Restaurant kitchens soak and scrub crockery by hand before it is clean enough to rinse. They need an ultrasonic dishwasher sink: a freestanding, open, heated bath that loosens soil from plates, pans and cutlery in about a minute. Staff fill it from the kitchen's hot tap (55 °C), lower the ware in, lift it out and rinse it elsewhere. At the end of the shift they drain it.

It stands with its back to a wall, on an uneven, mopped floor. It meets hot detergent, splashes and daily wiping. Staff must reach the drain, breaker and resets from the front.

The maker is a catering-equipment firm with cutting, forming, welding, polishing and machining shops. Its suppliers cast, draw, extrude, mould, plate, paint and assemble electronics.

| Need | Target or limit |
|---|---|
| Output | 1,000 a year |
| Factory cost | aim €2,400, tooling written off in two years |
| Bath | at least 130 L, at 60 °C all shift |
| Water above the ware's support | at least 180 mm |
| Ultrasonic power | at least 10 W/L |
| Supply | 220 V, 50 Hz, single phase, at most 20 A |
| Ware in the bath | 20 kg |
| One lift by hand, ware included | at most 16 kg |
| Space, over all projections | 1,350 mm wide, 850 mm deep |
| Rim height | at most 900 mm |
| Clear height for mopping | at least 150 mm |
| Levelling | at least 20 mm at each support |
| Empty mass | at most 130 kg |
| Waste | couples to a plain 48.3 mm (DN 40) pipe end; empty in 10 min |
| Tap left running | 10 L/min goes to waste, not over the rim |
| Push on the front | 100 N anywhere |
| Safety | IEC 60335-1 and 60335-2-58 |

# The design

**What 20 amps can wash**

The supply gives 4.4 kW for sound, heat and losses. A bath filling the whole space, after rims, would be about 1,190 x 705 mm. At 255 mm of water that is 214 L, which needs 2.14 kW for a bare 10 W/L. With a 2 kW heater it draws 19.2 A, and it adds 59 kg of water.

I choose 1,040 x 585 mm inside, with the overflow at 255 mm: 155 L. Thirty 60 W transducers give 1.8 kW, or 11.6 W/L. With the heater, 20 W of fan and about 70 W of losses, the total is 3.89 kW, or 17.7 A.

Heating from cold would take 155 kg x 4.19 kJ/kgK x 45 K = 29 MJ, or four hours at 2 kW. Doing it in one hour needs 8 kW, nearly twice the supply. The machine therefore relies on the hot tap. The heater adds the last 5 K, in about half an hour before losses, and then has to hold the temperature.

**A floor thin enough to drive, thick enough to hold**

The transducers hang under the floor on welded M10 studs, bonded with epoxy. Submerged boxes would take up bath depth and put cables in the water. Three staggered rows, 170 mm apart, each with ten at 76 mm pitch, spread the sound.

The floor is 2 mm stainless 304. Filled to the rim, it carries 3.3 kPa with its own weight and the transducers. As a strip held at both long edges: 0.0033 x 585²/12 = 94 N·mm per mm, or 140 MPa against a yield of 210. The same sum for 1.5 mm gives about 245 MPa. But the walls are as thin as the floor and let its edges turn; edges fully free to turn would give the 2 mm floor 212 MPa, just over yield. Floor, walls and seams must be calculated together before release.

A drawn tank has no corner welds, but 2,000 machines would have to pay for a very large die. The cost aim rules it out. Instead one folded sheet makes the floor and ends. Two more make the long walls, one running into the front rim, the other into the backsplash.

**Wet on the left, live on the right**

The drain is at the left end, behind a door. Generator and wiring are at the right, behind the control panel, with a partition between. A central drain would give a shorter fall to the outlet, but would put a valve among the transducers and wiring.

The breaker, fuse and contactors stand in the partition, so their noses stand in the space behind the door and their terminals stay covered. The cord enters through the base, which leaves the back free for the wall. A tray, whose walls end 8 mm below the tank, covers the live transducer tabs.

Three 600 W boards each drive one row and are to follow its resonance. One 1.8 kW board would give all rows one compromise frequency, and one fault would stop the wash. The boards share a 390 x 420 x 138 mm case that draws out at the front. It is galvanised, not stainless, because it sits on the dry side and the cost aim counts.

**Ware off the floor, heater out of reach**

One container for 20 kg of ware would break the 16 kg lift. Two perforated 1.2 mm baskets, 380 x 570 x 110 mm, weigh about 4 kg each with their handles. I design each for 120 N of ware. They lie on wall rails 50 mm above the floor, so they neither damp nor scratch it.

The heater lies beyond the right-hand basket under a sloping guard. A float switch at 110 mm cuts heat and sound while 79 mm of water still covers the element. A 95 °C cut-out with manual reset backs up the thermostat.

**Two ways out for the water**

A G1½ ball valve with a 38 mm bore empties the bath. A fixed overflow pipe with a 22 mm bore joins the waste below the valve, so it works with the valve shut. With 45 mm of head at its mouth it passes 0.6 x 380 mm² x 0.94 m/s, or 13 L/min.

**Carrying 294 kg on an uneven floor**

Machine, water and design ware come to about 294 kg, or 2,880 N. On an uneven floor two diagonal feet may carry it all, 1,440 N each. The path is front rim and splash caps, four folded posts, base, two leg beams, legs, inserts and feet. At its foot a post has about 112 mm² of section, so it sees 13 MPa. A leg beam sees more, as the rear post stands 123 mm behind its leg: 1,440 x 123 / 2,513 mm³ = 70 MPa, against 210. Frame sheet of 1.2 mm is chosen for stiffness and welding.

Skins are 1 mm. Making the door, side, rear and transducer covers 2 mm would add about 19 kg and pass the mass limit.

Each stainless foot screws 25 mm into an acetal insert, since stainless threads seize on each other.

**A front without a handle**

The door swings on two pins. A 3 mm push releases a magnetic latch, which throws the edge out for the fingers. The panel's controls sit in an 11 mm recess; the knob still stands 6 mm ahead of the rim. Both right-hand panel screws are low, so a lip of the front rim, 100 x 15 mm, stands behind the top flange and takes a push on that corner.

The thermostat behind the knob is live. A flat running through the shaft's hole would let splashes past any seal, so the shaft is round at the panel and has its flat only on the last 10 mm. A rubber V-ring grips the round part and turns with it, and its lip presses on the fascia around the 7 mm hole. Its tightness and its drag on the knob must be tested.

**How it is made**

- **Tank, frame and most covers:** laser, press brake, TIG or spot weld. Bends have an inside radius of one thickness, corners are relieved, and fillet welds get a land.
- **Baskets, heater guard, rear cover, generator case:** turret punched, for their repeated slots, holes and louvres, then folded as needed.
- **Feet, inserts, drain stub, waste pipe, bulb pockets, pivots:** turned, with a relief behind each outside thread. Legs are sawn tube.
- **Knob and foot pads:** moulded, with draft.
- **Fascia:** die-cut polycarbonate film. **Heat sinks:** sawn aluminium profile.
- **Bought:** transducers, heater, thermostat, cut-out, float switch, valve, switchgear, fan, latch, gaskets, seals and fasteners.

**Order of assembly**

1. Weld the tank, test it for leaks and passivate it. Turn it over, then bond and wire the transducers.
2. Weld the cabinet, set the tank on the posts, and add inserts and feet.
3. Fit heater, float switch, valve and waste pipe.
4. Fit the partition with its switchgear, slide in the generator and clip it down.
5. Slide in the transducer cover from the rear.
6. Fit the sensing bulbs and plug in the float switch's wire while the control panel stands forward, then screw it on.
7. Connect the cord and the wires of generator, tank and panel through the hatch, close the breaker cover, hang the door, fit the rear cover and test.

**Check against the brief**

| Target | Verdict |
|---|---|
| 1,000 a year | processes chosen for it; line rate to be tested |
| €2,400 | not costed; folded tank, hot fill and galvanised case serve it |
| 130 L | met, 155 L |
| 60 °C all shift | to be tested; at 2 to 3 kW/m², 0.61 m² of open water loses 1.2 to 1.8 kW, and bare walls and floor about 0.4 kW more, against a 2 kW heater; a lid or insulation has to be sized, and isn't in the model yet |
| 180 mm over support | met, 204 mm |
| 10 W/L | met by rating, 11.6; whether it loosens soil in about a minute needs wash trials |
| 20 A | met by calculation, 17.7 A |
| 20 kg of ware | designed for 24 kg, 120 N per basket; to be tested |
| 16 kg lift | met, about 14 kg with 10 kg of ware; 120 N of ware makes it about 16 kg, so each basket needs a 10 kg mark |
| Space | met, 1,200 x 737 mm |
| Rim | met, 765 to 790 mm over the feet's travel |
| Clear height | met, 165 mm under the cabinet with feet fully in; the cord and the kitchen's waste pipe cross this space |
| Levelling | met, 25 mm |
| 130 kg | estimated 115 kg; to be weighed |
| Waste | plain 48.3 mm end, met; about 3½ min through the bare bore, time with strainer to be tested |
| 10 L/min overflow | 13 by calculation; to be tested |
| 100 N push | to be tested |
| Front access | met for valve, breaker, fuse and reset, all behind the door; the reset is deepest, 405 mm in |
| IEC 60335 | to be tested, also with mop splashes at the base's fan opening and slots |

Trade-offs, and what is still open:

- The floor is flat, so the last water is wiped to the drain. I have yet to ask the buyer if that counts as empty.
- The front is made for wiping: don't hose it.
- The lip does not resist a pull; 30 N on the knob may draw the panel's corner out some 6 mm. That corner needs a hook or screw.
- The transducer cover only rests on its front ledge and may buzz; a rubber strip should go between. Reaching the transducers means pulling the machine from the wall.
- The full floor may sag 6 to 9 mm mid-span. The cover's side walls stand near the tank's ends, where it sags less, but the 8 mm gap needs measuring.
- The foot of the overflow pipe and the post that stops the open door are highly stressed by estimate; both need a reinforcing plate sized, then a load test.
- The boards' frequency control isn't in the model yet; its circuit must be designed, and has yet to run with real transducers.

design.py (build123d, millimetres) builds the pieces and their assembly, and ends with product, the parts list, where each made piece names the folder of its shop programs. Its other words: bodies: what moves as one, the first standing still; joins: how the copies of a body hold; joints: a tree, each at 0 in the pose drawn; holds_by: the pair that keeps a setting, or hand, or load; loose: taken away before the rest moves; stops: copies that meet at the end of a range; followers: pushed along until they touch; cables: drawn only; order: each copy with the way it comes from, and how far; show: about six seconds of the product at work; carries: the load of its use; yearly: how many are made in a year; spec: the ratings, loads, sizes and flows of such a product. Part 1 of 3:

FILE: design.py
"""Commercial ultrasonic dishwasher: one heated 150 L tank on a stainless cabinet."""
from math import cos, radians, sqrt, tan

from build123d import *


TANK_T, FRAME_T, SKIN_T = 2, 1.2, 1  # sheet; every bend has an inside radius of one thickness

# Top
WIDTH, DEPTH, RIM_Z = 1200, 730, 790
APRON, SIDE_RIM, FRONT_RIM = 50, 60, 85
SLOPE_W, SLOPE_H = 20, 15
SPLASH_Y, SPLASH_KNEE, SPLASH_H, SPLASH_TOP = 305, 82, 158, 25
TANK_H, RIM_RETURN, SPLASH_LIP, SKIRT, WELD_LAND, FLOOR_LAND = 300, 25, 30, 28, 10, 7
FLOOR_Z = RIM_Z - TANK_H
TANK_X, TANK_FRONT = WIDTH / 2 - SIDE_RIM - SLOPE_W, FRONT_RIM - DEPTH / 2
TANK_Y, WALL_Y = (TANK_FRONT + SPLASH_Y) / 2, TANK_FRONT - TANK_T

# Cabinet and legs
OVERHANG, POST, RAIL, CABINET_Z = 5, 50, 50, 190
CABINET_X, CABINET_Y = WIDTH / 2 - OVERHANG, DEPTH / 2 - OVERHANG
BASE_Z, TOP_Z, OPENING_X = CABINET_Z + RAIL, RIM_Z - APRON, CABINET_X - POST
FLANGE, BEAM_W = 20, 90
LEG_D, LEG_WALL, LEG_YS, COLLAR_H = 70, 1.5, (-310, 225), 12
FOOT_D, FOOT_H, PAD_H = 60, 36, 6
FOOT_THREAD, FOOT_PITCH, FOOT_THREAD_L, FOOT_RELIEF, FOOT_BORE, FOOT_TRAVEL, FOOT_HIDDEN, INSERT_H = 56, 2, 45, 4, 49.2, 25, 4, 52
FOOT_HOLE_D, FOOT_HOLE_Z = 5, 5  # for the pin of a hook spanner, DIN 1810 B 58-62
INSERT_PLAY, THREAD_PLAY = 0.4, 0.2  # the insert slips into raw tube; its thread is cut oversize, for acetal shrinks in the cold
LEG_PIN_D, LEG_PIN_L, LEG_PIN_Z, LEG_PIN_ANGLES, LEG_PIN_HOLE = 4, 5, 28, (45, 135), 5.3  # two pins at the leg's back hold the insert in and against turning
LEG_Z = PAD_H + FOOT_H - FOOT_HIDDEN + COLLAR_H
LEG_L = CABINET_Z - LEG_Z
LEGS = [(x, y) for y in LEG_YS for x in (-OPENING_X, OPENING_X)]
REAR_SCREWS = [(x, z) for z in (CABINET_Z + RAIL / 2, RIM_Z + SPLASH_H - 18) for x in (-450, 0, 450)]
LOUVRE, LOUVRE_PITCH, LOUVRE_COUNT, LOUVRE_X, LOUVRE_Z = (80, 12, 5), (100, 24), (2, 5), 195, 308

# Door and control panel
SPLIT_X, GAP, SCREW_X, SCREW_ZS = -21, 2, 510, (267, 439)
PIVOT_D, PIVOT_BODY_D, PIVOT_BODY_H, PIVOT_PIN_L, PIVOT_HEAD, BUSH_D, DOOR_SWING = 6, 20, 38, 11, (12, 2), 8, 146
PIVOT = (-SCREW_X, -CABINET_Y + SKIN_T + PIVOT_BODY_D / 2)
HEEL_GAP, HEAD_GAP, PIVOT_SHIM = 4, 4, (12, 6.2, 1)  # the welding jig pins the pivot holes in line; none to two shims leave 1 of end play
DOOR_Z, DOOR_H = BASE_Z + GAP, TOP_Z - BASE_Z - GAP - HEAD_GAP
MAGNET_X, MAGNET_Z, MAGNET_D, MAGNET_L, STRIKE, MULLION_W = -48, 600, 11, 62, (22, 40), 45
LATCH_D, LATCH_L, LATCH_PUSH, LATCH_THROW, DOOR_PUSH = 16, 29, 3, 40, 0.37  # a push on the door frees the latch, which throws its edge clear for the fingers
LATCH_COLLAR, LATCH_THREAD_L, LATCH_TAIL = (22, 2), 10, 37  # its barrel passes through the mullion, with a nut behind
MULLION_Y = -CABINET_Y + SKIN_T + FRAME_T + LATCH_PUSH + LATCH_L
PANEL_LEFT, PANEL_RIGHT = SPLIT_X + GAP / 2, OPENING_X - GAP
PANEL_X, FASCIA_Z, FASCIA_W, FASCIA_H, RECESS, FILM_T = (PANEL_LEFT + PANEL_RIGHT) / 2, 569, 542, 190, 11, 0.5
NOSE, PANEL_SEAL = 4.5, (3, 15)  # the side bevels aim so far ahead of the panel; a foam strip is squeezed into its gap to the post
CONTROL_PITCH, BUTTON_D, BUTTON_HOLE, LAMP_D, LAMP_HOLE = 102, 29, 22, 24, 19
KNOB_D, KNOB_SKIRT_H, KNOB_GRIP_D, KNOB_H, KNOB_WALL, KNOB_TICKS = 53, 6, 39, 20, 2, 9
SHAFT_D, SHAFT_FLAT, SHAFT_FLAT_L, SHAFT_L, KNOB_SEAT, THERMOSTAT_SCREWS = 6, 4.6, 10, 20, 9, 28
KNOB_BOSS, KNOB_SCREW_Z, KNOB_SCREW_L, KNOB_NUT_Y, KNOB_NUT_SLOT = (9, 12), 13.5, 6, -4.6, (5.8, 2.7)
FIXING_Y, FIXING_ZS, PANEL_EARTH_Z, BRACKET_END = -312, (290, 420, 706), 355, 21
STOP_X, STOP_W, STOP_H = 470, 100, 15  # a lip of the rim's return stands behind the panel's top flange, and takes a push on its free corner
FASCIA_Y, PANEL_HALF, PANEL_FLANGE = RECESS - CABINET_Y, (PANEL_RIGHT - PANEL_LEFT) / 2, CABINET_Y + FIXING_Y + 15
BROW = FASCIA_H / 2 + RECESS + 2 * SKIN_T  # the panel's side flanges keep clear of the bevels' bends
CONTROL_HOLES = [(i * CONTROL_PITCH, d + 0.3) for i, d in ((-2, BUTTON_HOLE), (-1, LAMP_HOLE), (0, SHAFT_D + 0.7), (1, LAMP_HOLE), (2, BUTTON_HOLE))]
CONTROL_HOLES += [(s * THERMOSTAT_SCREWS / 2, 4.5) for s in (-1, 1)]

# Transducers, in three staggered rows
ROW_PITCH, COLUMN_PITCH, COLUMNS, STAGGER, TAB_R, TAB_ZS = 170, 76, 10, 19, 27, (-29, -34.5)
ROWS = [[((i - (COLUMNS - 1) / 2) * COLUMN_PITCH + STAGGER * (-1) ** j, TANK_Y + j * ROW_PITCH, FLOOR_Z - TANK_T) for i in range(COLUMNS)] for j in (-1, 0, 1)]
# Their cover lies on a ledge at the front and draws out at the rear; it stays clear of the full tank's floor
COVER_W, COVER_H, COVER_GAP, COVER_PLAY, LEDGE = 810, 66, 8, 5, 25
COVER_LIP = 12  # its front edge is turned up at 45 degrees, which stiffens it and leads it onto the ledge
COVER_Z, COVER_SCREW_XS, COVER_SCREW_Z = FLOOR_Z - TANK_T - COVER_GAP - COVER_H, (-300, 300), FLOOR_Z - 19
SKIRT_GROMMET = (195, COVER_Z + 26)
TANK_EARTH = (380, WALL_Y + TANK_T, COVER_SCREW_Z)

# Heating
HEATER_X, HEATER_Z, HEATER_SPAN, HEATER_L, HEATER_D, GASKET_T = 470, FLOOR_Z + 26, 40, 480, 10, 2
WELLS, WELL_D, WELL_COLLAR_D, WELL_COLLAR, WELL_BORE, WELL_DEPTH, WELL_SCREW = [(300, FLOOR_Z + 26), (450, FLOOR_Z + 54)], 12, 20, 16, 8.2, 62, 5
LEVEL_X, LEVEL_Z, FLOAT_PIVOT, FLOAT_SWING = 490, FLOOR_Z + 110, 19, 25  # below this level, heater and ultrasound stay off
GUARD_W, GUARD_L, GUARD_KNEE, GUARD_ANGLE, GUARD_SLOT = 84, 580, 60, 60, (40, 8)

# Drain, G1 1/2 (ISO 228), flat-sealing in the valve's union nuts; the kitchen's waste is coupled to the pipe's plain DN 40 end
DRAIN, G_THREAD, G_PITCH, G_ENGAGED, DRAIN_BORE = (-460, -150), 47.8, 2.309, 18, 38
STUB_D, STUB_L, STRAINER_D, VALVE_L, VALVE_Z = 70, 58, 63, 104, 398
UNION_DEPTH, DRAIN_GASKET = 20, (45, DRAIN_BORE, 2.5)
WASTE_D, WASTE_WALL, WASTE_L, BRANCH_Z = 48.3, 5, 164, 280
OVERFLOW_Y, OVERFLOW_H, PIPE_D, PIPE_WALL, HOSE_Z, HOSE_L = -35, 255, 25, 1.5, 390, 70
PIPE_BEND_R, BRANCH_START, PIPE_GAP, STAY_H, STAY_W = 2 * PIPE_D, 18, 5, 200, 80
WASTE_TOP = VALVE_Z - VALVE_L / 2 + G_ENGAGED

# Baskets; they lie on two rails, off the vibrating floor, and their grips stand 45 above the overflow, just over the rim
BASKET, BASKET_X, BASKET_LIFT, BASKET_HOLE, BASKET_PITCH, BASKET_RAIL = (380, 570, 110), 220, 50, 20, 32, (848, 32, 15)
BAIL_D, BAIL_R, BAIL_H, BAIL_FOOT, BAIL_GRIP, BAIL_ANGLE = 6, 15, 234, 70, 130, 60
BAIL_Z = OVERFLOW_H + 45 + BAIL_D / 2 - BAIL_H

# Generator; with the control panel and two clips off, it draws out at the front
CASE, CASE_AT, LID_SKIRT, LID_SCREW_Y, LID_SCREW_Z = (390, 420, 138), (265, 110, BASE_Z), 24, 150, 126
CLIP_X, CLIP_W, CLIP_H, CLIP_TONGUE, CLIP_SCREW = 150, 22, 13, 12, 17
VENT, FAN, FAN_SCREWS, FAN_AT, INLET_AT = (30, 6), (120, 38), 105, (0, 135), (-150, 170)
GROMMET_D, GROMMET_Z, GROMMET_XS = 25, 108, {"mains": -165, "output": -70}
BRIDGE, BRIDGE_AT, BRIDGE_TAB, CASE_EARTH = (29, 29, 8), (130, 135), 11, (-130, 135)
BOARD, BOARD_T, BOARD_XS, BOARD_Y, STANDOFF_H = (240, 110), 1.6, (-120, 0, 120), -65, 10
BOARD_HOLES = [(x, y) for x in (-113, 0, 113) for y in (-48, 48)]
MAINS_PLUG, OUTPUT_PLUG, PLUG_PITCH = (-112, 0), (112, 0), 7.62
SINK, SINK_WEB, SINK_RELIEF, SINK_FIN, SINK_FINS, SINK_AT, SINK_SCREWS, SINK_TAP = (80, 27, 42), 9, (2, 4), 2, 5, (0, 16), 68, 10
FET_XS, FET_Z, FET_SCREW_Z, FET_LEG_Y, FET_PITCH = (-17, 17), 21, 26, -2.4, 5.45  # TO-247 outline
TRANSFORMER, TRANSFORMER_AT, TRANSFORMER_PINS = (44, 55, 50), (82, 15), ((-18, 15), (-18, 0), (-18, -15), (18, 12), (18, -12))
CHOKE, CHOKE_AT, CHOKE_PINS = (36, 42, 42), (83, -33), ((13, -10), (-13, -10))

# Partition between the drain and the wiring; the switchgear stands in a row behind its cover, and the cord comes up through the base
PARTITION_X, PARTITION_YS, PARTITION_H = PANEL_LEFT - FRAME_T, (-300, 357), COVER_Z - TANK_T - GAP - BASE_Z
PARTITION_FEET, PARTITION_SCREW = [(PARTITION_X - 11, y) for y in (-200, 250)], (-290, 150)
MODULE_YS = {"Breaker": -75, "Fuse": -47, "Heat contactor": -19, "Wash contactor": 18, "Live block": 46, "Neutral block": 65, "Earth block": 84}
MODULE_SHOULDER, RAIL_L, RAIL_H, RAIL_STUD_Y = 44, 220, 7.5, 102
BREAKER_Y, BREAKER_H, WINDOW, HATCH, HATCH_LAP = -135, 85, (188, 46), (226, 124), (25, 8)
HAT, HAT_SCREW_Y = (MODULE_SHOULDER + RAIL_H + 1, 234, 40), 129
CUTOUT_Y, GLAND_AT, GLAND_D = 45, (25, -25), 25
WIRE_BEND = 4  # radius of every bend in cord, wires and capillaries, in their diameters
PANEL_LOOP = 120  # service loops in its float wire and earth wire let the control panel come out 200 while it is connected

CLINCH = {4: (5.4, 7.9, 2), 5: (6.4, 8.7, 2), 6: (8.7, 11, 4)}  # thread: hole, body, height
CLEARANCE, FLOAT = {3: 3.4, 4: 4.5, 5: 5.5, 6: 6.6}, {5: 7, 6: 8}  # floating holes take up the scatter of the welded frame
UP = (Align.CENTER, Align.CENTER, Align.MIN)
DOWN = (Align.CENTER, Align.CENTER, Align.MAX)


def fold(plane, path, t, start, end):
    """Folded sheet: its section lies left of the path, and runs from start to end along the plane's normal."""
    points = [Vector(p) for p in path]
    normals = [(b - a).normalized().rotate(Axis.Z, 90) for a, b in zip(points, points[1:])]
    corners = list(zip(normals, normals[1:]))
    shifts = [normals[0], *((a + b) / (1 + a.dot(b)) for a, b in corners), normals[-1]]
    far = [p + s * t for p, s in zip(points, shifts)]
    radii = [2 * t if a.cross(b).Z > 0 else t for a, b in corners]
    with BuildPart() as sheet:
        with BuildSketch(plane.offset(start)) as section:
            Polygon(points + far[::-1], align=None)
            for near, opposite, r in zip(points[1:], far[1:], radii):
                fillet(section.vertices().sort_by_distance(near)[0], r)
                fillet(section.vertices().sort_by_distance(opposite)[0], 3 * t - r)
        extrude(amount=end - start)
    return sheet.part


def channel(plane, width, height, t, length):
    """U section, open upward."""
    return fold(plane, [(-width / 2, height), (-width / 2, 0), (width / 2, 0), (width / 2, height)], t, -length / 2, length / 2)


def pan(x, y, height, t):
    """Floor with four walls and open corners."""
    return channel(Plane.XZ, x, height, t, y - 4 * t) + channel(Plane.YZ, y, height, t, x - 4 * t)


def holes(plane, centres, d, reach=3):
    """Cutter for round holes through the sheet that lies on the plane."""
    with BuildPart() as cutter:
        with BuildSketch(plane):
            with Locations(centres):
                Circle(d / 2)
        extrude(amount=reach, both=True)
    return cutter.part


def vents(plane, centres, columns, rows):
    """Cutter for fields of slots that keep fingers out."""
    with BuildPart() as cutter:
        with BuildSketch(plane):
            with Locations(centres):
                with GridLocations(VENT[0] + 4, VENT[1] + 4, columns, rows):
                    SlotOverall(*VENT)
        extrude(amount=2, both=True)
    return cutter.part


def turned(profile):
    """Body of revolution about z, from (radius, z) corners."""
    with BuildPart() as body:
        with BuildSketch(Plane.XZ):
            Polygon(profile, align=None)
        revolve(axis=Axis.Z)
    return body.part


def tube(d, bore, length):
    with BuildPart() as body:
        Cylinder(d / 2, length, align=UP)
        Hole(bore / 2)
    return body.part


def across(y):
    """Plane with coordinates x, z at this y."""
    return Plane.XZ.offset(-y)


# Tank pieces: origin on the machine's centre line, level with the tank floor

def make_tank():
    half = [(WIDTH / 2 - RIM_RETURN, TANK_H - APRON), (WIDTH / 2, TANK_H - APRON), (WIDTH / 2, TANK_H),
            (TANK_X + SLOPE_W, TANK_H), (TANK_X, TANK_H - SLOPE_H), (TANK_X, 0)]
    with BuildPart() as tank:
        add(fold(Plane.XZ, half + [(-x, z) for x, z in half[::-1]], TANK_T, -SPLASH_Y, -TANK_FRONT))
        add(holes(Plane.XY, [DRAIN], STUB_D + 0.2), mode=Mode.SUBTRACT)
        add(holes(Plane.XY, [(DRAIN[0], OVERFLOW_Y)], PIPE_D + 0.2), mode=Mode.SUBTRACT)
    return tank.part


def tank_wall(path, y, skirt_x):
    """Long wall of the tank: full width above the cabinet, narrower inside it, and narrower again below the floor."""
    with BuildPart() as wall:
        add(fold(Plane.YZ, path, TANK_T, -WIDTH / 2, WIDTH / 2))
        with BuildSketch(across(y)):
            with Locations((WIDTH / 2, 0), (-WIDTH / 2, 0)):
                RectangleRounded(2 * (WIDTH / 2 - TANK_X - TANK_T - WELD_LAND), 2 * (TANK_H - APRON), 5)
            with Locations((WIDTH / 2, -FLOOR_LAND), (-WIDTH / 2, -FLOOR_LAND)):
                RectangleRounded(WIDTH - 2 * skirt_x, TANK_H, 2, align=(Align.CENTER, Align.MAX))
        extrude(amount=LEDGE + 1, both=True, mode=Mode.SUBTRACT)
    return wall.part


def make_tank_front():
    y, wall, ledge = -DEPTH / 2, across(TANK_FRONT), COVER_Z - FLOOR_Z
    under, stop = TANK_H - APRON, FLANGE - CABINET_Y
    with BuildPart() as front:
        add(tank_wall([(TANK_FRONT + LEDGE, ledge), (TANK_FRONT, ledge), (TANK_FRONT, TANK_H), (y, TANK_H), (y, TANK_H - APRON), (y + RIM_RETURN, TANK_H - APRON)],
                      TANK_FRONT, COVER_W / 2 + COVER_PLAY))
        add(holes(wall, [(SKIRT_GROMMET[0], SKIRT_GROMMET[1] - FLOOR_Z)], GROMMET_D), mode=Mode.SUBTRACT)
        add(holes(wall, [(HEATER_X + s * HEATER_SPAN / 2, HEATER_Z - FLOOR_Z) for s in (-1, 1)] + [(LEVEL_X, LEVEL_Z - FLOOR_Z)], 16.5), mode=Mode.SUBTRACT)
        add(holes(wall, [(x, z - FLOOR_Z) for x, z in WELLS], WELL_D + 0.2), mode=Mode.SUBTRACT)
        add(holes(wall, [(TANK_EARTH[0], TANK_EARTH[2] - FLOOR_Z)], 5), mode=Mode.SUBTRACT)
        add(holes(Plane.XY.offset(TANK_H - APRON), [PIVOT], BUSH_D), mode=Mode.SUBTRACT)
        with BuildSketch(Plane.XY.offset(under)):  # room for the bend of the panel's stop, with a relief at each end
            with Locations((STOP_X, stop)):
                Rectangle(STOP_W, 2 * TANK_T)
                with GridLocations(STOP_W + TANK_T, 1, 2, 1):
                    SlotOverall(4 * TANK_T, TANK_T, rotation=90)
        extrude(amount=TANK_T, mode=Mode.SUBTRACT)
        add(fold(Plane.YZ, [(stop - 2 * TANK_T, under), (stop, under), (stop, under - STOP_H)], TANK_T, STOP_X - STOP_W / 2, STOP_X + STOP_W / 2))
    return front.part


SPLASH = [(CABINET_Y, TANK_H + SPLASH_H), (CABINET_Y - SPLASH_TOP, TANK_H + SPLASH_H), (SPLASH_Y, TANK_H + SPLASH_KNEE)]


def make_backsplash():
    with BuildPart() as splash:
        add(tank_wall([(CABINET_Y, TANK_H + SPLASH_H - SPLASH_LIP), *SPLASH, (SPLASH_Y, -SKIRT)], SPLASH_Y, COVER_W / 2 - COVER_PLAY))
        add(holes(across(SPLASH_Y), [(x, COVER_SCREW_Z - FLOOR_Z) for x in COVER_SCREW_XS], CLINCH[5][0]), mode=Mode.SUBTRACT)
        add(holes(across(CABINET_Y), [(x, z - FLOOR_Z) for x, z in REAR_SCREWS if z > RIM_Z], CLINCH[5][0]), mode=Mode.SUBTRACT)
    return splash.part


def make_splash_cap(side):
    """Closes one end of the backsplash (side 1: right, -1: left); its foot stands on the rear post."""
    x, foot = side * WIDTH / 2, TANK_H - APRON
    with BuildPart() as cap:
        add(fold(Plane.XZ, [(x - side * RIM_RETURN, foot), (x, foot), (x, TANK_H + SPLASH_H)][::side], TANK_T, -CABINET_Y, -SPLASH_Y))
        with BuildSketch(Plane.YZ) as outline:
            Polygon((CABINET_Y, 0), *SPLASH, (SPLASH_Y, 0), align=None)
            fillet(outline.vertices(), 2 * TANK_T)
            offset(amount=-TANK_T)
        extrude(amount=WIDTH, both=True, mode=Mode.INTERSECT)
    return cap.part


def make_rim_cap():
    with BuildPart() as cap:
        with BuildSketch():
            RectangleRounded(APRON - 2 * TANK_T, FRONT_RIM - 2 * TANK_T, TANK_T)
        extrude(amount=TANK_T)
    return cap.part


def make_basket_rail():
    """Origin on the tank's wall, level with the baskets' floor."""
    length, width, height = BASKET_RAIL
    return fold(Plane.YZ, [(width, 0), (0, 0), (0, -height)], TANK_T, -length / 2, length / 2)


def make_transducer_cover():
    """Open at the front, above its lip; origin on the machine's centre line."""
    x, front, rear, bend = COVER_W / 2, TANK_FRONT + COVER_PLAY, SPLASH_Y + TANK_T + SKIN_T, 2 * SKIN_T
    root = front + COVER_LIP
    with BuildPart() as cover:
        add(fold(Plane.XZ, [(-x, COVER_H), (-x, 0), (x, 0), (x, COVER_H)], SKIN_T, bend - rear, -front))
        with BuildSketch(Plane.YZ):  # the side walls are cut back to the lip's slope
            Polygon((front, 0), (root + bend, 0), (root + bend, bend), (front, COVER_LIP + 2 * bend), align=None)
        extrude(amount=x, both=True, mode=Mode.SUBTRACT)
        add(fold(Plane.YZ, [(front, COVER_LIP), (root, 0), (rear, 0), (rear, COVER_H)], SKIN_T, bend - x, x - bend))
        add(holes(across(rear), [(u, COVER_SCREW_Z - COVER_Z) for u in COVER_SCREW_XS], FLOAT[5]), mode=Mode.SUBTRACT)
    return cover.part

# Cabinet

def make_base():
    """Origin in the middle of its top face; the flanges are the lower rails."""
    x, y, bend = 2 * CABINET_X, 2 * CABINET_Y, 2 * FRAME_T
    with BuildPart() as base:
        add(pan(x, y, RAIL, FRAME_T), rotation=(180, 0, 0))
        with GridLocations(x, y, 2, 2):  # room for the posts
            Box(2 * (POST - bend), 2 * bend, 2 * RAIL, mode=Mode.SUBTRACT)
            Box(2 * bend, 2 * (POST - bend), 2 * RAIL, mode=Mode.SUBTRACT)
        with BuildSketch():
            with Locations((DRAIN[0], (DRAIN[1] + OVERFLOW_Y) / 2)):
                SlotCenterToCenter(OVERFLOW_Y - DRAIN[1], WASTE_D + 8, rotation=90)
            with Locations((CASE_AT[0] + FAN_AT[0], CASE_AT[1] + FAN_AT[1])):  # the fan blows out here
                RectangleRounded(FAN_SCREWS, FAN_SCREWS, 5)
        extrude(amount=-FRAME_T, mode=Mode.SUBTRACT)
        add(vents(Plane.XY, [INLET_AT], 4, 9), mode=Mode.SUBTRACT)
        add(holes(Plane.XY, [GLAND_AT], GLAND_D + 0.3), mode=Mode.SUBTRACT)
        add(holes(Plane.XY, [PIVOT], BUSH_D), mode=Mode.SUBTRACT)
        add(holes(Plane.XY, [(CASE_AT[0] + u, CASE_AT[1] + v) for u, v in CASE_SCREWS], CLINCH[5][0]), mode=Mode.SUBTRACT)
        add(holes(Plane.XY, PARTITION_FEET, FLOAT[5]), mode=Mode.SUBTRACT)
        add(holes(across(CABINET_Y), [(u, z - BASE_Z) for u, z in REAR_SCREWS if z < BASE_Z], CLINCH[5][0]), mode=Mode.SUBTRACT)
    return base.part

def make_post():
    """Origin at the foot of its outer corner; the returns stand on the base."""
    with BuildPart() as post:
        add(fold(Plane.XY, [(FLANGE, POST), (0, POST), (0, 0), (POST, 0), (POST, FLANGE)], FRAME_T, 0, TOP_Z - CABINET_Z))
        with Locations((POST - 2 * FRAME_T, -1), (-1, POST - 2 * FRAME_T)):
            Box(POST, POST, RAIL, align=Align.MIN, mode=Mode.SUBTRACT)
    return post.part


def make_leg_beam():
    with BuildPart() as beam:
        add(channel(Plane.XZ, BEAM_W, RAIL - FRAME_T, TANK_T, 2 * CABINET_Y - 4 * FRAME_T))
        add(holes(Plane.XY, [(0, y) for y in LEG_YS], 10), mode=Mode.SUBTRACT)  # vent the legs
    return beam.part


def make_side_cover():
    return channel(Plane.XY, 2 * (CABINET_Y - POST), FLANGE, SKIN_T, TOP_Z - BASE_Z)


LOUVRES = [(s * LOUVRE_X + p.position.X, LOUVRE_Z + p.position.Y) for s in (-1, 1) for p in GridLocations(*LOUVRE_PITCH, *LOUVRE_COUNT)]


def rear_cover_blank():
    bottom, top = CABINET_Z + 5, RIM_Z + SPLASH_H - 5
    with BuildPart() as blank:
        with Locations((0, (bottom + top) / 2)):
            Box(2 * CABINET_X, top - bottom, SKIN_T, align=UP)
        add(holes(Plane.XY, REAR_SCREWS, FLOAT[5]), mode=Mode.SUBTRACT)
    return blank.part


def make_rear_cover():
    """Lies flat, outer face up."""
    length, width, rise = LOUVRE
    with BuildPart() as hood:
        with BuildSketch(Plane.YZ):
            Polygon((-width / 2, 0), (width / 2, 0), (-width / 2, rise), align=None)
        extrude(amount=length / 2, both=True)
        with BuildSketch(Plane.XZ):
            Trapezoid(length, rise, 45, align=(Align.CENTER, Align.MIN))
        extrude(amount=width, both=True, mode=Mode.INTERSECT)
    with BuildPart() as cover:
        add(rear_cover_blank())
        with Locations(LOUVRES):
            add(Pos(Z=SKIN_T) * hood.part)
            add(hood.part, mode=Mode.SUBTRACT)
    return cover.part


def make_mullion():
    """Origin on the machine's centre line, level with the base."""
    web = Plane.YZ.offset(PANEL_LEFT)
    with BuildPart() as mullion:
        add(fold(Plane.XY, [(PANEL_LEFT - MULLION_W, MULLION_Y), (PANEL_LEFT, MULLION_Y), (PANEL_LEFT, WALL_Y)], FRAME_T, 0, TOP_Z - GAP - BASE_Z))
        add(holes(web, [(FIXING_Y, z - BASE_Z) for z in FIXING_ZS], FLOAT[5]), mode=Mode.SUBTRACT)
        add(holes(web, [PARTITION_SCREW], CLINCH[5][0]), mode=Mode.SUBTRACT)
        add(holes(across(MULLION_Y), [(MAGNET_X, MAGNET_Z - BASE_Z)], LATCH_D + 0.3), mode=Mode.SUBTRACT)
    return mullion.part


def make_partition():
    """Keeps hands and leaks from the wiring when the door is open. Origin as the mullion's."""
    x, web = PARTITION_X, Plane.YZ.offset(PARTITION_X)
    with BuildPart() as partition:
        add(fold(Plane.XZ, [(x - FLANGE, 0), (x, 0), (x, PARTITION_H), (x - FLANGE, PARTITION_H)], SKIN_T, -PARTITION_YS[1], -PARTITION_YS[0]))
        with BuildSketch(web):
            with Locations((BREAKER_Y, BREAKER_H)):
                RectangleRounded(*HATCH, 3)
        extrude(amount=-SKIN_T, mode=Mode.SUBTRACT)
        add(vents(web, [(INLET_AT[1], PARTITION_H / 2)], 4, 9), mode=Mode.SUBTRACT)  # they face the generator's blank side
        add(holes(web, [(CUTOUT_Y, BREAKER_H)], 10.3), mode=Mode.SUBTRACT)
        add(holes(web, [(BREAKER_Y + s * HAT_SCREW_Y, BREAKER_H) for s in (-1, 1)], FLOAT[5]), mode=Mode.SUBTRACT)
        add(holes(web, [PARTITION_SCREW], FLOAT[5]), mode=Mode.SUBTRACT)
        add(holes(Plane.XY, PARTITION_FEET, CLINCH[5][0]), mode=Mode.SUBTRACT)
    return partition.part


def make_breaker_bracket():
    """Origin on the partition, in the middle of its hatch."""
    depth, span, width = HAT
    half = [(0, HAT_SCREW_Y + 10), (0, span / 2), (depth, span / 2)]
    with BuildPart() as bracket:
        add(fold(Plane.XY, half + [(x, -y) for x, y in half[::-1]], SKIN_T, -width / 2, width / 2))
        add(holes(Plane.YZ, [(s * HAT_SCREW_Y, 0) for s in (-1, 1)], CLINCH[5][0]), mode=Mode.SUBTRACT)
        add(holes(Plane.YZ.offset(depth), [(s * RAIL_STUD_Y, 0) for s in (-1, 1)], 4), mode=Mode.SUBTRACT)
    return bracket.part


def make_breaker_cover():
    """Shows the modules' noses."""
    with BuildPart() as cover:
        with BuildSketch():
            RectangleRounded(*[size + 2 * lap for size, lap in zip(HATCH, HATCH_LAP)], 3)
            RectangleRounded(*WINDOW, 0.5, mode=Mode.SUBTRACT)
            with GridLocations(2 * HAT_SCREW_Y, 1, 2, 1):
                Circle(FLOAT[5] / 2, mode=Mode.SUBTRACT)
        extrude(amount=SKIN_T)
    return cover.part


def make_panel_bracket():
    """Origin in its corner, at the lower screw's level."""
    span = SCREW_ZS[1] - SCREW_ZS[0]
    with BuildPart() as bracket:
        add(fold(Plane.XY, [(-POST, 0), (0, 0), (0, FLANGE)], FRAME_T, -BRACKET_END, span + BRACKET_END))
        add(holes(Plane.XZ, [(SCREW_X - OPENING_X, z) for z in (0, span)], CLINCH[6][0]), mode=Mode.SUBTRACT)
    return bracket.part


def make_door():
    """Origin on the pivot axis, at its lower edge."""
    left, right, face, bend = -OPENING_X + HEEL_GAP - PIVOT[0], SPLIT_X - GAP / 2 - PIVOT[0], -CABINET_Y - PIVOT[1], 2 * SKIN_T
    with BuildPart() as door:
        add(fold(Plane.XY, [(left, face + FLANGE), (left, face), (right, face), (right, face + FLANGE)], SKIN_T, bend, DOOR_H - bend))
        add(fold(Plane.YZ, [(face + FLANGE, DOOR_H), (face, DOOR_H), (face, 0), (face + FLANGE, 0)], SKIN_T, left + bend, right - bend))
        add(holes(Plane.XY, [(0, 0)], PIVOT_D + 0.2, DOOR_H), mode=Mode.SUBTRACT)
        add(holes(across(face), [(0, SCREW_ZS[0] - DOOR_Z)], CLEARANCE[6]), mode=Mode.SUBTRACT)
    return door.part


def make_strike():
    with BuildPart() as strike:
        with BuildSketch():
            RectangleRounded(*STRIKE, 3)
        extrude(amount=FRAME_T)
    return strike.part


PIN_R = PIVOT_D / 2 - 0.05
LOWER_PIVOT = [(0, -PIVOT_PIN_L), (PIN_R - 0.5, -PIVOT_PIN_L), (PIN_R, 0.5 - PIVOT_PIN_L), (PIN_R, 0), (PIVOT_BODY_D / 2 - 1, 0),
               (PIVOT_BODY_D / 2, 1), (PIVOT_BODY_D / 2, PIVOT_BODY_H), (0, PIVOT_BODY_H)]
UPPER_PIVOT = [(0, -PIVOT_HEAD[1]), (PIVOT_HEAD[0] / 2, -PIVOT_HEAD[1]), (PIVOT_HEAD[0] / 2, 0), (PIN_R, 0), (PIN_R, PIVOT_PIN_L - 0.5), (PIN_R - 0.5, PIVOT_PIN_L), (0, PIVOT_PIN_L)]
PIVOT_SCREW_H = SCREW_ZS[0] - DOOR_Z - SKIN_T


def make_lower_pivot():
    with BuildPart() as pivot:
        add(turned(LOWER_PIVOT))
        add(holes(Plane.XZ, [(0, PIVOT_SCREW_H)], 6, PIVOT_BODY_D), mode=Mode.SUBTRACT)  # M6
    return pivot.part


def make_upper_pivot():
    return turned(UPPER_PIVOT)


def make_recess_end():
    """Side bevel of the recess, returned as a flange; TIG welded to the panel all round, and dressed. Origin as the panel's."""
    return fold(Plane.XY, [(FASCIA_W / 2, RECESS + SKIN_T), (PANEL_HALF, -NOSE), (PANEL_HALF, PANEL_FLANGE)], SKIN_T, -BROW, BROW)


def make_control_panel():
    """Origin on the cabinet's front plane, in the middle of the recess."""
    half, top, bottom, bend = PANEL_HALF, TOP_Z - GAP - FASCIA_Z, DOOR_Z - FASCIA_Z, 2 * SKIN_T
    w, h, fixing, corner = FASCIA_W / 2, FASCIA_H / 2, FIXING_Y + CABINET_Y, half - 2 * bend
    start, end = SKIN_T * tan(radians(22.5)), RECESS * sqrt(2) - bend * tan(radians(22.5))  # flat part of a bevel
    with BuildPart() as panel:
        add(fold(Plane.YZ, [(FLANGE, top), (0, top), (0, h + RECESS), (RECESS, h), (RECESS, -h), (0, -h - RECESS), (0, bottom), (FLANGE, bottom)], SKIN_T, -corner, corner))
        with BuildSketch(*[Plane((0, RECESS, s * h), x_dir=(s, 0, 0), z_dir=(0, -1, -s)) for s in (-1, 1)]):  # mitres
            Polygon((w, -bend), (half, -bend), (half, end), (corner, end), (w, start), align=None)
            mirror(about=Plane.YZ)
        extrude(amount=bend, both=True, mode=Mode.SUBTRACT)
        with Locations((w + RECESS, RECESS), (-w - RECESS, RECESS)):
            Box(2 * RECESS, 2 * bend, FASCIA_H, mode=Mode.SUBTRACT)
        # Flanges lap the mullion and face the post; below the recess the right edge lies on the bracket
        add(fold(Plane.XY, [(-half, PANEL_FLANGE), (-half, 0), (half, 0), (half, FLANGE)], SKIN_T, BROW, top - bend))
        add(fold(Plane.XY, [(-half, PANEL_FLANGE), (-half, 0), (half, 0)], SKIN_T, bottom + bend, -BROW))
        for x, d in CONTROL_HOLES:
            add(holes(across(RECESS), [(x, 0)], d), mode=Mode.SUBTRACT)
        add(holes(Plane.XZ, [(SCREW_X - PANEL_X, z - FASCIA_Z) for z in SCREW_ZS], FLOAT[6]), mode=Mode.SUBTRACT)
        add(holes(Plane.YZ.offset(-half), [(fixing, z - FASCIA_Z) for z in FIXING_ZS], CLINCH[5][0]), mode=Mode.SUBTRACT)
        add(holes(Plane.YZ.offset(-half), [(fixing, PANEL_EARTH_Z - FASCIA_Z)], 5), mode=Mode.SUBTRACT)
    return panel.part


FILM = (FASCIA_W - 2, FASCIA_H - 2, 2)


def make_fascia():
    with BuildPart() as film:
        with BuildSketch():
            RectangleRounded(*FILM)
            for x, d in CONTROL_HOLES:
                with Locations((x, 0)):
                    Circle(d / 2, mode=Mode.SUBTRACT)
        extrude(amount=FILM_T)
    return film.part


def knob_hollow():
    """The room inside the knob: under the skirt and grip, the seat for the D-shaft, and the slot for the set screw's nut."""
    r, grip, w = KNOB_D / 2 - KNOB_WALL, KNOB_GRIP_D / 2 - KNOB_WALL, KNOB_WALL
    mouth = KNOB_H - w - KNOB_SEAT
    with BuildPart() as hollow:
        add(turned([(0, 0), (r, 0), (r - 0.2, KNOB_SKIRT_H - w), (grip, KNOB_SKIRT_H - w), (grip - 1, KNOB_H - w), (0, KNOB_H - w)]))
        with BuildSketch(Plane.XY.offset(mouth)):
            with Locations((0, (KNOB_BOSS[0] - KNOB_BOSS[1]) / 2)):
                RectangleRounded(*KNOB_BOSS, 2.5)
        extrude(amount=KNOB_SEAT, taper=-1, mode=Mode.SUBTRACT)
        fillet([e for e in hollow.edges() if any(abs(e.center().Z - z) < 0.01 for z in (KNOB_SKIRT_H - w, KNOB_H - w))], 0.6)
        with BuildSketch(Plane.XY.offset(mouth)):
            add(d_section(0.15))
            with Locations((0, KNOB_NUT_Y)):
                RectangleRounded(*KNOB_NUT_SLOT, 0.3)
        extrude(amount=KNOB_SEAT, taper=0.6)
    return hollow.part


def d_section(play=0):
    """The 6 mm control shaft with its flat."""
    with BuildSketch() as section:
        Circle(SHAFT_D / 2 + play)
        with Locations((0, -SHAFT_FLAT - play)):
            Rectangle(2 * SHAFT_D, SHAFT_D, mode=Mode.SUBTRACT)
    return section.sketch


def knob_blank():
    r, grip = KNOB_D / 2, KNOB_GRIP_D / 2
    with BuildPart() as knob:
        add(turned([(0, 0), (r, 0), (r - 0.2, KNOB_SKIRT_H), (grip, KNOB_SKIRT_H), (grip - 1, KNOB_H), (5, KNOB_H), (4, KNOB_H + 0.8), (0, KNOB_H + 0.8)]))
        fillet(knob.edges().filter_by_position(Axis.Z, KNOB_H, KNOB_H).sort_by(SortBy.LENGTH)[-1], 2)
        fillet(knob.edges().filter_by_position(Axis.Z, KNOB_SKIRT_H, KNOB_SKIRT_H).sort_by(SortBy.LENGTH)[0], 0.8)
        add(knob_hollow(), mode=Mode.SUBTRACT)
        with BuildSketch(Plane.XY.offset(KNOB_SKIRT_H)):  # ticks, and the one for "off"
            with PolarLocations((r + grip) / 2, KNOB_TICKS, 0, 180, endpoint=True):
                Rectangle(4, 1.5)
            with Locations((0, -(r + grip) / 2)):
                Circle(1.5)
        extrude(amount=-0.4, mode=Mode.SUBTRACT)
    return knob.part


def make_knob():
    """The set screw goes in from below"""
    with BuildPart() as knob:
        add(knob_blank())
        add(holes(across(-KNOB_D / 4), [(0, KNOB_SCREW_Z)], 3.2, KNOB_D / 4), mode=Mode.SUBTRACT)
    return knob.part


# Legs

INSERT_R, SOCKET_R, SOCKET_H = (LEG_D - INSERT_PLAY) / 2 - LEG_WALL, FOOT_D / 2 + 0.2, FOOT_TRAVEL + FOOT_HIDDEN
INSERT = [(SOCKET_R, 0), (SOCKET_R + 1, 0), (LEG_D / 2, COLLAR_H - 3), (LEG_D / 2, COLLAR_H), (INSERT_R, COLLAR_H), (INSERT_R, INSERT_H - 2),
          (INSERT_R - 0.7, INSERT_H), (FOOT_THREAD / 2, INSERT_H), (FOOT_THREAD / 2, SOCKET_H), (SOCKET_R, SOCKET_H)]
FOOT_ROOT = FOOT_THREAD / 2 - 0.75 * FOOT_PITCH
FOOT = [(FOOT_BORE / 2, 0), (FOOT_D / 2, 0), (FOOT_D / 2, FOOT_H), (FOOT_ROOT, FOOT_H), (FOOT_ROOT, FOOT_H + FOOT_RELIEF), (FOOT_THREAD / 2, FOOT_H + FOOT_RELIEF),
        (FOOT_THREAD / 2, FOOT_H + FOOT_THREAD_L - 1.5), (FOOT_ROOT, FOOT_H + FOOT_THREAD_L), (FOOT_BORE / 2, FOOT_H + FOOT_THREAD_L)]
PAD_PLUG_R, PAD_PLUG_H = FOOT_BORE / 2 + 0.6, 10
PAD = [(0, 0), (FOOT_D / 2 - 2, 0), (FOOT_D / 2 - 0.5, 1.5), (FOOT_D / 2, PAD_H), (PAD_PLUG_R, PAD_H), (PAD_PLUG_R, PAD_H + PAD_PLUG_H - 2),
       (PAD_PLUG_R - 1.5, PAD_H + PAD_PLUG_H), (PAD_PLUG_R - 4, PAD_H + PAD_PLUG_H), (PAD_PLUG_R - 4.5, PAD_H), (0, PAD_H)]
LEG_PINS = [Plane(Rot(Z=angle) * Pos(LEG_D / 2, 0, LEG_PIN_Z) * Rot(Y=90)) for angle in LEG_PIN_ANGLES]  # on the leg's outside


def make_leg():
    with BuildPart() as leg:
        add(tube(LEG_D, LEG_D - 2 * LEG_WALL, LEG_L))
        with Locations(LEG_PINS):
            Hole(LEG_PIN_D / 2, LEG_PIN_HOLE)
    return leg.part


def make_leg_insert():
    with BuildPart() as insert:
        add(turned(INSERT))
        with Locations((0, 0, COLLAR_H)):
            with Locations(LEG_PINS):
                Hole(LEG_PIN_D / 2, LEG_PIN_HOLE)
    return insert.part


def make_foot():
    with BuildPart() as foot:
        add(turned(FOOT))
        add(holes(Plane.YZ, [(0, FOOT_HOLE_Z)], FOOT_HOLE_D, FOOT_D), mode=Mode.SUBTRACT)
    return foot.part


def make_foot_pad():
    return turned(PAD)


# Drain, heating and baskets

G_R, G_ROOT, G_L, G_RELIEF, SEAT_R = G_THREAD / 2, G_THREAD / 2 - 1.7, G_ENGAGED + 4, 5, STRAINER_D / 2 + 0.3
STUB = [(SEAT_R, 0), (STUB_D / 2, 0), (STUB_D / 2, -10), (G_R + 1, -24), (G_R + 1, G_L + G_RELIEF - STUB_L), (G_ROOT, G_L + G_RELIEF - STUB_L), (G_ROOT, G_L - STUB_L),
        (G_R, G_L - STUB_L), (G_R, 1.7 - STUB_L), (G_ROOT, -STUB_L), (DRAIN_BORE / 2, -STUB_L), (DRAIN_BORE / 2, -20), (SEAT_R - 3, -6), (SEAT_R - 3, -2), (SEAT_R, -2)]
WASTE = [(WASTE_D / 2 - WASTE_WALL, 0), (WASTE_D / 2 - WASTE_WALL, -WASTE_L), (WASTE_D / 2, -WASTE_L), (WASTE_D / 2, -G_L - G_RELIEF), (G_ROOT, -G_L - G_RELIEF), (G_ROOT, -G_L),
         (G_R, -G_L), (G_R, -1.7), (G_ROOT, 0)]
WELL_TIP, WELL_POINT = WELL_COLLAR - WELL_DEPTH - 4, 1.5
WELL = [(0, WELL_TIP), (WELL_D / 2 - 1, WELL_TIP), (WELL_D / 2, WELL_TIP + 1), (WELL_D / 2, 0), (WELL_COLLAR_D / 2, 0), (WELL_COLLAR_D / 2, WELL_COLLAR), (0, WELL_COLLAR)]


def make_drain_stub():
    return turned(STUB)


def make_strainer():
    tab, root = 12, STRAINER_D / 2 - 9
    with BuildPart() as strainer:
        with BuildSketch():
            Circle(STRAINER_D / 2)
            with Locations((root + 10 - 3, 0)):
                Rectangle(20, tab + 3, mode=Mode.SUBTRACT)
            with Locations([p for p in HexLocations(4, 7, 7) if p.position.length < 25 and (p.position.X < 14 or abs(p.position.Y) > 12)]):
                Circle(3, mode=Mode.SUBTRACT)
        extrude(amount=SKIN_T)
        add(fold(Plane.XZ, [(root - 4, 0), (root, 0), (root, 18)], SKIN_T, -tab / 2, tab / 2))  # lifting tab
    return strainer.part


def make_waste_pipe():
    with BuildPart() as pipe:
        add(turned(WASTE))
        add(holes(across(WASTE_D / 2), [(0, BRANCH_Z - WASTE_TOP)], PIPE_D, WASTE_D / 4), mode=Mode.SUBTRACT)
    return pipe.part


OVERFLOW_L = FLOOR_Z + OVERFLOW_H - HOSE_Z - PIPE_GAP
BRANCH_RUN, BRANCH_RISE = OVERFLOW_Y - DRAIN[1] - BRANCH_START, HOSE_Z - PIPE_GAP - BRANCH_Z


def make_overflow_pipe():
    return tube(PIPE_D, PIPE_D - 2 * PIPE_WALL, OVERFLOW_L)

def make_overflow_stay():
    """Ties the overflow pipe to the tank's wall against knocks; origin on the pipe's axis."""
    wall, tip = -TANK_X - DRAIN[0], PIPE_D / 2 + 8
    with BuildPart() as stay:
        with BuildSketch() as outline:
            Polygon((wall, -STAY_W / 2), (tip, 3 - tip), (tip, tip - 3), (wall, STAY_W / 2), align=None)
            fillet(outline.vertices().group_by(Axis.X)[-1], 15)
            Circle(PIPE_D / 2 + 0.1, mode=Mode.SUBTRACT)
        extrude(amount=TANK_T)
    return stay.part


def make_overflow_branch():
    with BuildPart() as branch:
        with BuildLine(Plane.YZ):
            FilletPolyline((0, 0), (BRANCH_RUN, 0), (BRANCH_RUN, BRANCH_RISE), radius=PIPE_BEND_R)
        with BuildSketch(Plane.XZ):
            Circle(PIPE_D / 2)
            Circle(PIPE_D / 2 - PIPE_WALL, mode=Mode.SUBTRACT)
        sweep()
    return branch.part


def make_bulb_pocket():
    with BuildPart() as pocket:
        add(turned(WELL))
        add(turned([(0, WELL_COLLAR), (0, WELL_COLLAR - WELL_DEPTH - WELL_POINT), (WELL_BORE / 2, WELL_COLLAR - WELL_DEPTH), (WELL_BORE / 2, WELL_COLLAR)]), mode=Mode.SUBTRACT)
        add(holes(Plane.YZ.offset(WELL_COLLAR_D / 2), [(0, WELL_COLLAR - WELL_SCREW)], 4, WELL_COLLAR_D / 2), mode=Mode.SUBTRACT)  # M4
    return pocket.part

def make_heater_guard():
    """Covers heater and float, from wall to wall of the tank; its slope leads a basket to its place."""
    knee, ridge = Vector(-GUARD_W / 2, GUARD_KNEE), Vector(GUARD_W / 2, GUARD_KNEE + GUARD_W * tan(radians(GUARD_ANGLE)))
    side = Plane((knee.X, 0, GUARD_KNEE / 2), x_dir=(0, 0, 1), z_dir=(1, 0, 0))
    slope = Plane((0, 0, (knee.Y + ridge.Y) / 2)).rotated((0, -GUARD_ANGLE, 0))
    with BuildPart() as guard:
        add(fold(Plane.XZ, [(ridge.X, 0), ridge, knee, (knee.X, 0)], SKIN_T, -GUARD_L / 2, GUARD_L / 2))
        for face, rows in ((side, 1), (slope, 3)):
            with BuildSketch(face):
                with GridLocations(GUARD_SLOT[0] + 8, 25, rows, 19):
                    SlotOverall(*GUARD_SLOT)
            extrude(amount=2 * SKIN_T, both=True, mode=Mode.SUBTRACT)
    return guard.part


def make_basket():
    x, y, height = BASKET
    nx, ny = x // BASKET_PITCH, y // BASKET_PITCH
    with BuildPart() as basket:
        add(pan(x, y, height, FRAME_T))
        with BuildSketch():
            with GridLocations(BASKET_PITCH, BASKET_PITCH, nx, ny):
                Circle(BASKET_HOLE / 2)
        extrude(amount=FRAME_T, mode=Mode.SUBTRACT)
        with BuildSketch(Plane.XZ):
            with Locations((0, height / 2)):
                with GridLocations(BASKET_PITCH, BASKET_PITCH, nx, 2):
                    Circle(BASKET_HOLE / 2)
        extrude(amount=y, both=True, mode=Mode.SUBTRACT)
    return basket.part


BAIL_SPREAD = BAIL_GRIP / 2 + BAIL_H / tan(radians(BAIL_ANGLE))


def make_bail():
    """Handle with two tails, which are welded along the basket's side; origin midway between them, on their axis."""
    half = [(BAIL_SPREAD - BAIL_FOOT, 0), (BAIL_SPREAD, 0), (BAIL_GRIP / 2, BAIL_H)]
    with BuildPart() as bail:
        with BuildLine(Plane.YZ):
            FilletPolyline(half + [(-y, z) for y, z in half[::-1]], radius=BAIL_R)
        with BuildSketch(across(half[0][0])):
            Circle(BAIL_D / 2)
        sweep()
    return bail.part


# Generator

FAN_STUDS = [(FAN_AT[0] + a * FAN_SCREWS / 2, FAN_AT[1] + b * FAN_SCREWS / 2) for a in (-1, 1) for b in (-1, 1)]
STANDOFFS = [(x + v, BOARD_Y - u) for x in BOARD_XS for u, v in BOARD_HOLES]
CASE_SCREWS = [(a * CLIP_X, b * (CASE[1] / 2 + CLIP_SCREW)) for b in (-1, 1) for a in (-1, 1)]
LID_SCREWS = [(s * LID_SCREW_Y, LID_SCREW_Z) for s in (-1, 1)]
SINK_HOLES = [(s * SINK_SCREWS / 2, (SINK_WEB + SINK_RELIEF[0]) / 2) for s in (-1, 1)]


def make_generator_case():
    x, y, height = CASE
    front, rear = across(-y / 2), across(y / 2)
    with BuildPart() as case:
        add(pan(x, y, height, SKIN_T))
        add(vents(front, [(u, 48) for u in BOARD_XS], 3, 5), mode=Mode.SUBTRACT)
        add(vents(Plane.XY, [FAN_AT], 3, 9), mode=Mode.SUBTRACT)
        for wall in (front, rear):
            add(vents(wall, [(s * CLIP_X, CLIP_H + VENT[1] / 2) for s in (-1, 1)], 1, 1), mode=Mode.SUBTRACT)
        add(holes(front, [(u, GROMMET_Z) for u in GROMMET_XS.values()], GROMMET_D), mode=Mode.SUBTRACT)
        for centres, d in ((STANDOFFS, 4.2), (FAN_STUDS, 4), ([CASE_EARTH, BRIDGE_AT], 5)):
            add(holes(Plane.XY, centres, d), mode=Mode.SUBTRACT)
        add(holes(Plane.YZ, LID_SCREWS, CLINCH[4][0], x), mode=Mode.SUBTRACT)
    return case.part


def make_case_clip():
    """Screwed to the base, with its tongue in a slot of the case; origin at the foot of the case's wall."""
    with BuildPart() as clip:
        add(fold(Plane.YZ, [(-CLIP_SCREW - 11, 0), (-GAP, 0), (-GAP, CLIP_H), (CLIP_TONGUE, CLIP_H)], FRAME_T, -CLIP_W / 2, CLIP_W / 2))
        add(holes(Plane.XY, [(0, -CLIP_SCREW)], FLOAT[5]), mode=Mode.SUBTRACT)
    return clip.part


def make_generator_lid():
    """Origin on its top face."""
    x, y, height = CASE
    with BuildPart() as lid:
        add(channel(Plane.XZ, x + 2 * SKIN_T, LID_SKIRT, SKIN_T, y), rotation=(180, 0, 0))
        add(holes(Plane.YZ, [(u, z - LID_Z) for u, z in LID_SCREWS], CLEARANCE[4], x), mode=Mode.SUBTRACT)
    return lid.part


LID_Z = CASE[2] + 2 * SKIN_T


def make_generator_board():
    with BuildPart() as board:
        Box(*BOARD, BOARD_T, align=UP)
        add(holes(Plane.XY, BOARD_HOLES + [(SINK_AT[0] + x, SINK_AT[1] + y) for x, y in SINK_HOLES], 3.2), mode=Mode.SUBTRACT)
        add(holes(Plane.XY, [(SINK_AT[0] + x + i * FET_PITCH, SINK_AT[1] + FET_LEG_Y) for x in FET_XS for i in (-1, 0, 1)], 1.5), mode=Mode.SUBTRACT)
        add(holes(Plane.XY * Pos(*TRANSFORMER_AT), TRANSFORMER_PINS, 1.6), mode=Mode.SUBTRACT)
        add(holes(Plane.XY * Pos(*CHOKE_AT) * Rot(Z=90), CHOKE_PINS, 1.6), mode=Mode.SUBTRACT)
    return board.part


def sink_section():
    _, width, height = SINK
    with BuildSketch() as section:
        Rectangle(SINK_WEB, height, align=Align.MIN)
        with GridLocations(1, (height - SINK_FIN) / (SINK_FINS - 1), 1, SINK_FINS, align=Align.MIN):
            Rectangle(width, SINK_FIN, align=Align.MIN)
        Rectangle(*SINK_RELIEF, align=Align.MIN, mode=Mode.SUBTRACT)  # keeps 3 mm from the MOSFETs' pads
        fillet(section.vertices(), 0.8)
    return section.sketch


def make_heat_sink():
    with BuildPart() as sink:
        with BuildSketch(Plane.YZ):
            add(sink_section())
        extrude(amount=SINK[0] / 2, both=True)
        add(holes(Plane.XY, SINK_HOLES, 3, SINK_TAP), mode=Mode.SUBTRACT)  # M3
        add(holes(Plane.XZ, [(x, FET_SCREW_Z) for x in FET_XS], 3, SINK_WEB + 1), mode=Mode.SUBTRACT)  # M3
    return sink.part


# Bought parts

def make_screw(d, length):
    """ISO 7045 pan head."""
    head, height = {3: (5.6, 2.4), 4: (8, 3.1), 5: (9.5, 3.7), 6: (12, 4.6)}[d]
    with BuildPart() as screw:
        add(turned([(0, -length), (d / 2, -length), (d / 2, 0), (head / 2, 0), (head / 2, 0.45 * height), (0.3 * head, height), (0, height)]))
        with BuildSketch(Plane.XY.offset(height)):
            Rectangle(0.5 * head, 0.12 * head)
            Rectangle(0.12 * head, 0.5 * head)
        extrude(amount=-height / 2, mode=Mode.SUBTRACT)
    return screw.part


def make_nut(d, flats, height):
    with BuildPart() as nut:
        with BuildSketch():
            RegularPolygon(flats / 2, 6, major_radius=False)
            Circle(d / 2, mode=Mode.SUBTRACT)
        extrude(amount=height)
    return nut.part


def make_clinch_nut(d):
    shank, body, height = CLINCH[d]
    return turned([(d / 2, -0.9), (shank / 2, -0.9), (shank / 2, 0), (body / 2, 0), (body / 2, height), (d / 2, height)])


def make_rod(d, length, align=UP):
    with BuildPart() as rod:
        Cylinder(d / 2, length, align=align)
    return rod.part


def make_leg_pin():
    """ISO 8746 round-head pin; the ridges of its grooves grip in a drilled hole, and are not drawn"""
    r = LEG_PIN_D / 2
    return turned([(0, -LEG_PIN_L), (r - 0.3, -LEG_PIN_L), (r, 1 - LEG_PIN_L), (r, 0), (3.5, 0), (3.5, 0.5), (2.2, 2), (0, 2.4)])


def make_weld_stud():
    """ISO 13918, with its weld collar."""
    return turned([(0, 0), (6.5, 0), (6.5, -1.5), (5, -1.5), (5, -12), (0, -12)])


def make_bush(sheet):
    """Its slit lets the barb spring through the sheet."""
    r, bore = BUSH_D / 2 - 0.05, PIVOT_D / 2 + 0.05
    with BuildPart() as bush:
        add(turned([(bore, -4), (r - 0.2, -4), (r + 0.5, -sheet - 0.2), (r, -sheet - 0.2), (r, 0), (6, 0), (6, GAP), (bore, GAP)]))
        Box(2.8, 10, 20, align=(Align.CENTER, Align.MIN, Align.CENTER), mode=Mode.SUBTRACT)
    return bush.part


def make_grommet(sheet):
    r = GROMMET_D / 2
    return turned([(r - 3, -2), (r + 1.5, -2), (r + 1.5, 0), (r, 0), (r, sheet), (r + 1.5, sheet), (r + 1.5, sheet + 2), (r - 3, sheet + 2)])


def make_gland():
    with BuildPart() as gland:
        add(turned([(7.5, -10), (GLAND_D / 2, -10), (GLAND_D / 2, 6), (15, 6), (15, 24), (11, 30), (7.5, 30)]))
        add(make_nut(GLAND_D, 30, 5))
    return gland.part


def make_latch():
    """Barrel of the push-to-open latch; the magnet is its plunger."""
    r, (collar, seat), bore, floor = LATCH_D / 2, LATCH_COLLAR, MAGNET_D / 2 + 0.05, LATCH_L - MAGNET_L - 1
    return turned([(0, -LATCH_TAIL), (r - 1, -LATCH_TAIL), (r - 1, -LATCH_THREAD_L), (r, -LATCH_THREAD_L), (r, 0), (collar / 2, 0), (collar / 2, seat), (r, seat),
                   (r, LATCH_L), (bore, LATCH_L), (bore, floor), (0, floor)])


def make_panel_seal():
    with BuildPart() as seal:
        Box(*PANEL_SEAL, TOP_Z - GAP - SCREW_ZS[1] - BRACKET_END, align=(Align.MIN, Align.CENTER, Align.MAX))
    return seal.part


def make_level_switch():
    """Its bush passes the wall at z = 0, as the heater's do; the float hangs on the pin in its fork."""
    with BuildPart() as switch:
        add(turned([(0, -FLOAT_PIVOT - 5), (6, -FLOAT_PIVOT - 5), (6, -5), (13, -5), (13, 0), (8, 0), (8, 18), (0, 18)]))
        with Locations((0, 0, -FLOAT_PIVOT)):
            Box(4.2, 14, 16, mode=Mode.SUBTRACT)
            Cylinder(1.5, 6, rotation=(0, 90, 0))
        with Locations((-5, 0, 18), (5, 0, 18)):
            Box(0.8, 4.8, 8, align=UP)
    return switch.part


def make_float():
    with BuildPart() as body:
        add(turned([(0, -62), (8, -62), (10, -60), (10, -14), (8, -12), (0, -12)]))
        with Locations((0, 0, 4)):
            Box(4, 8, 16, align=DOWN)
        Cylinder(1.55, 4, rotation=(0, 90, 0), mode=Mode.SUBTRACT)
    return body.part
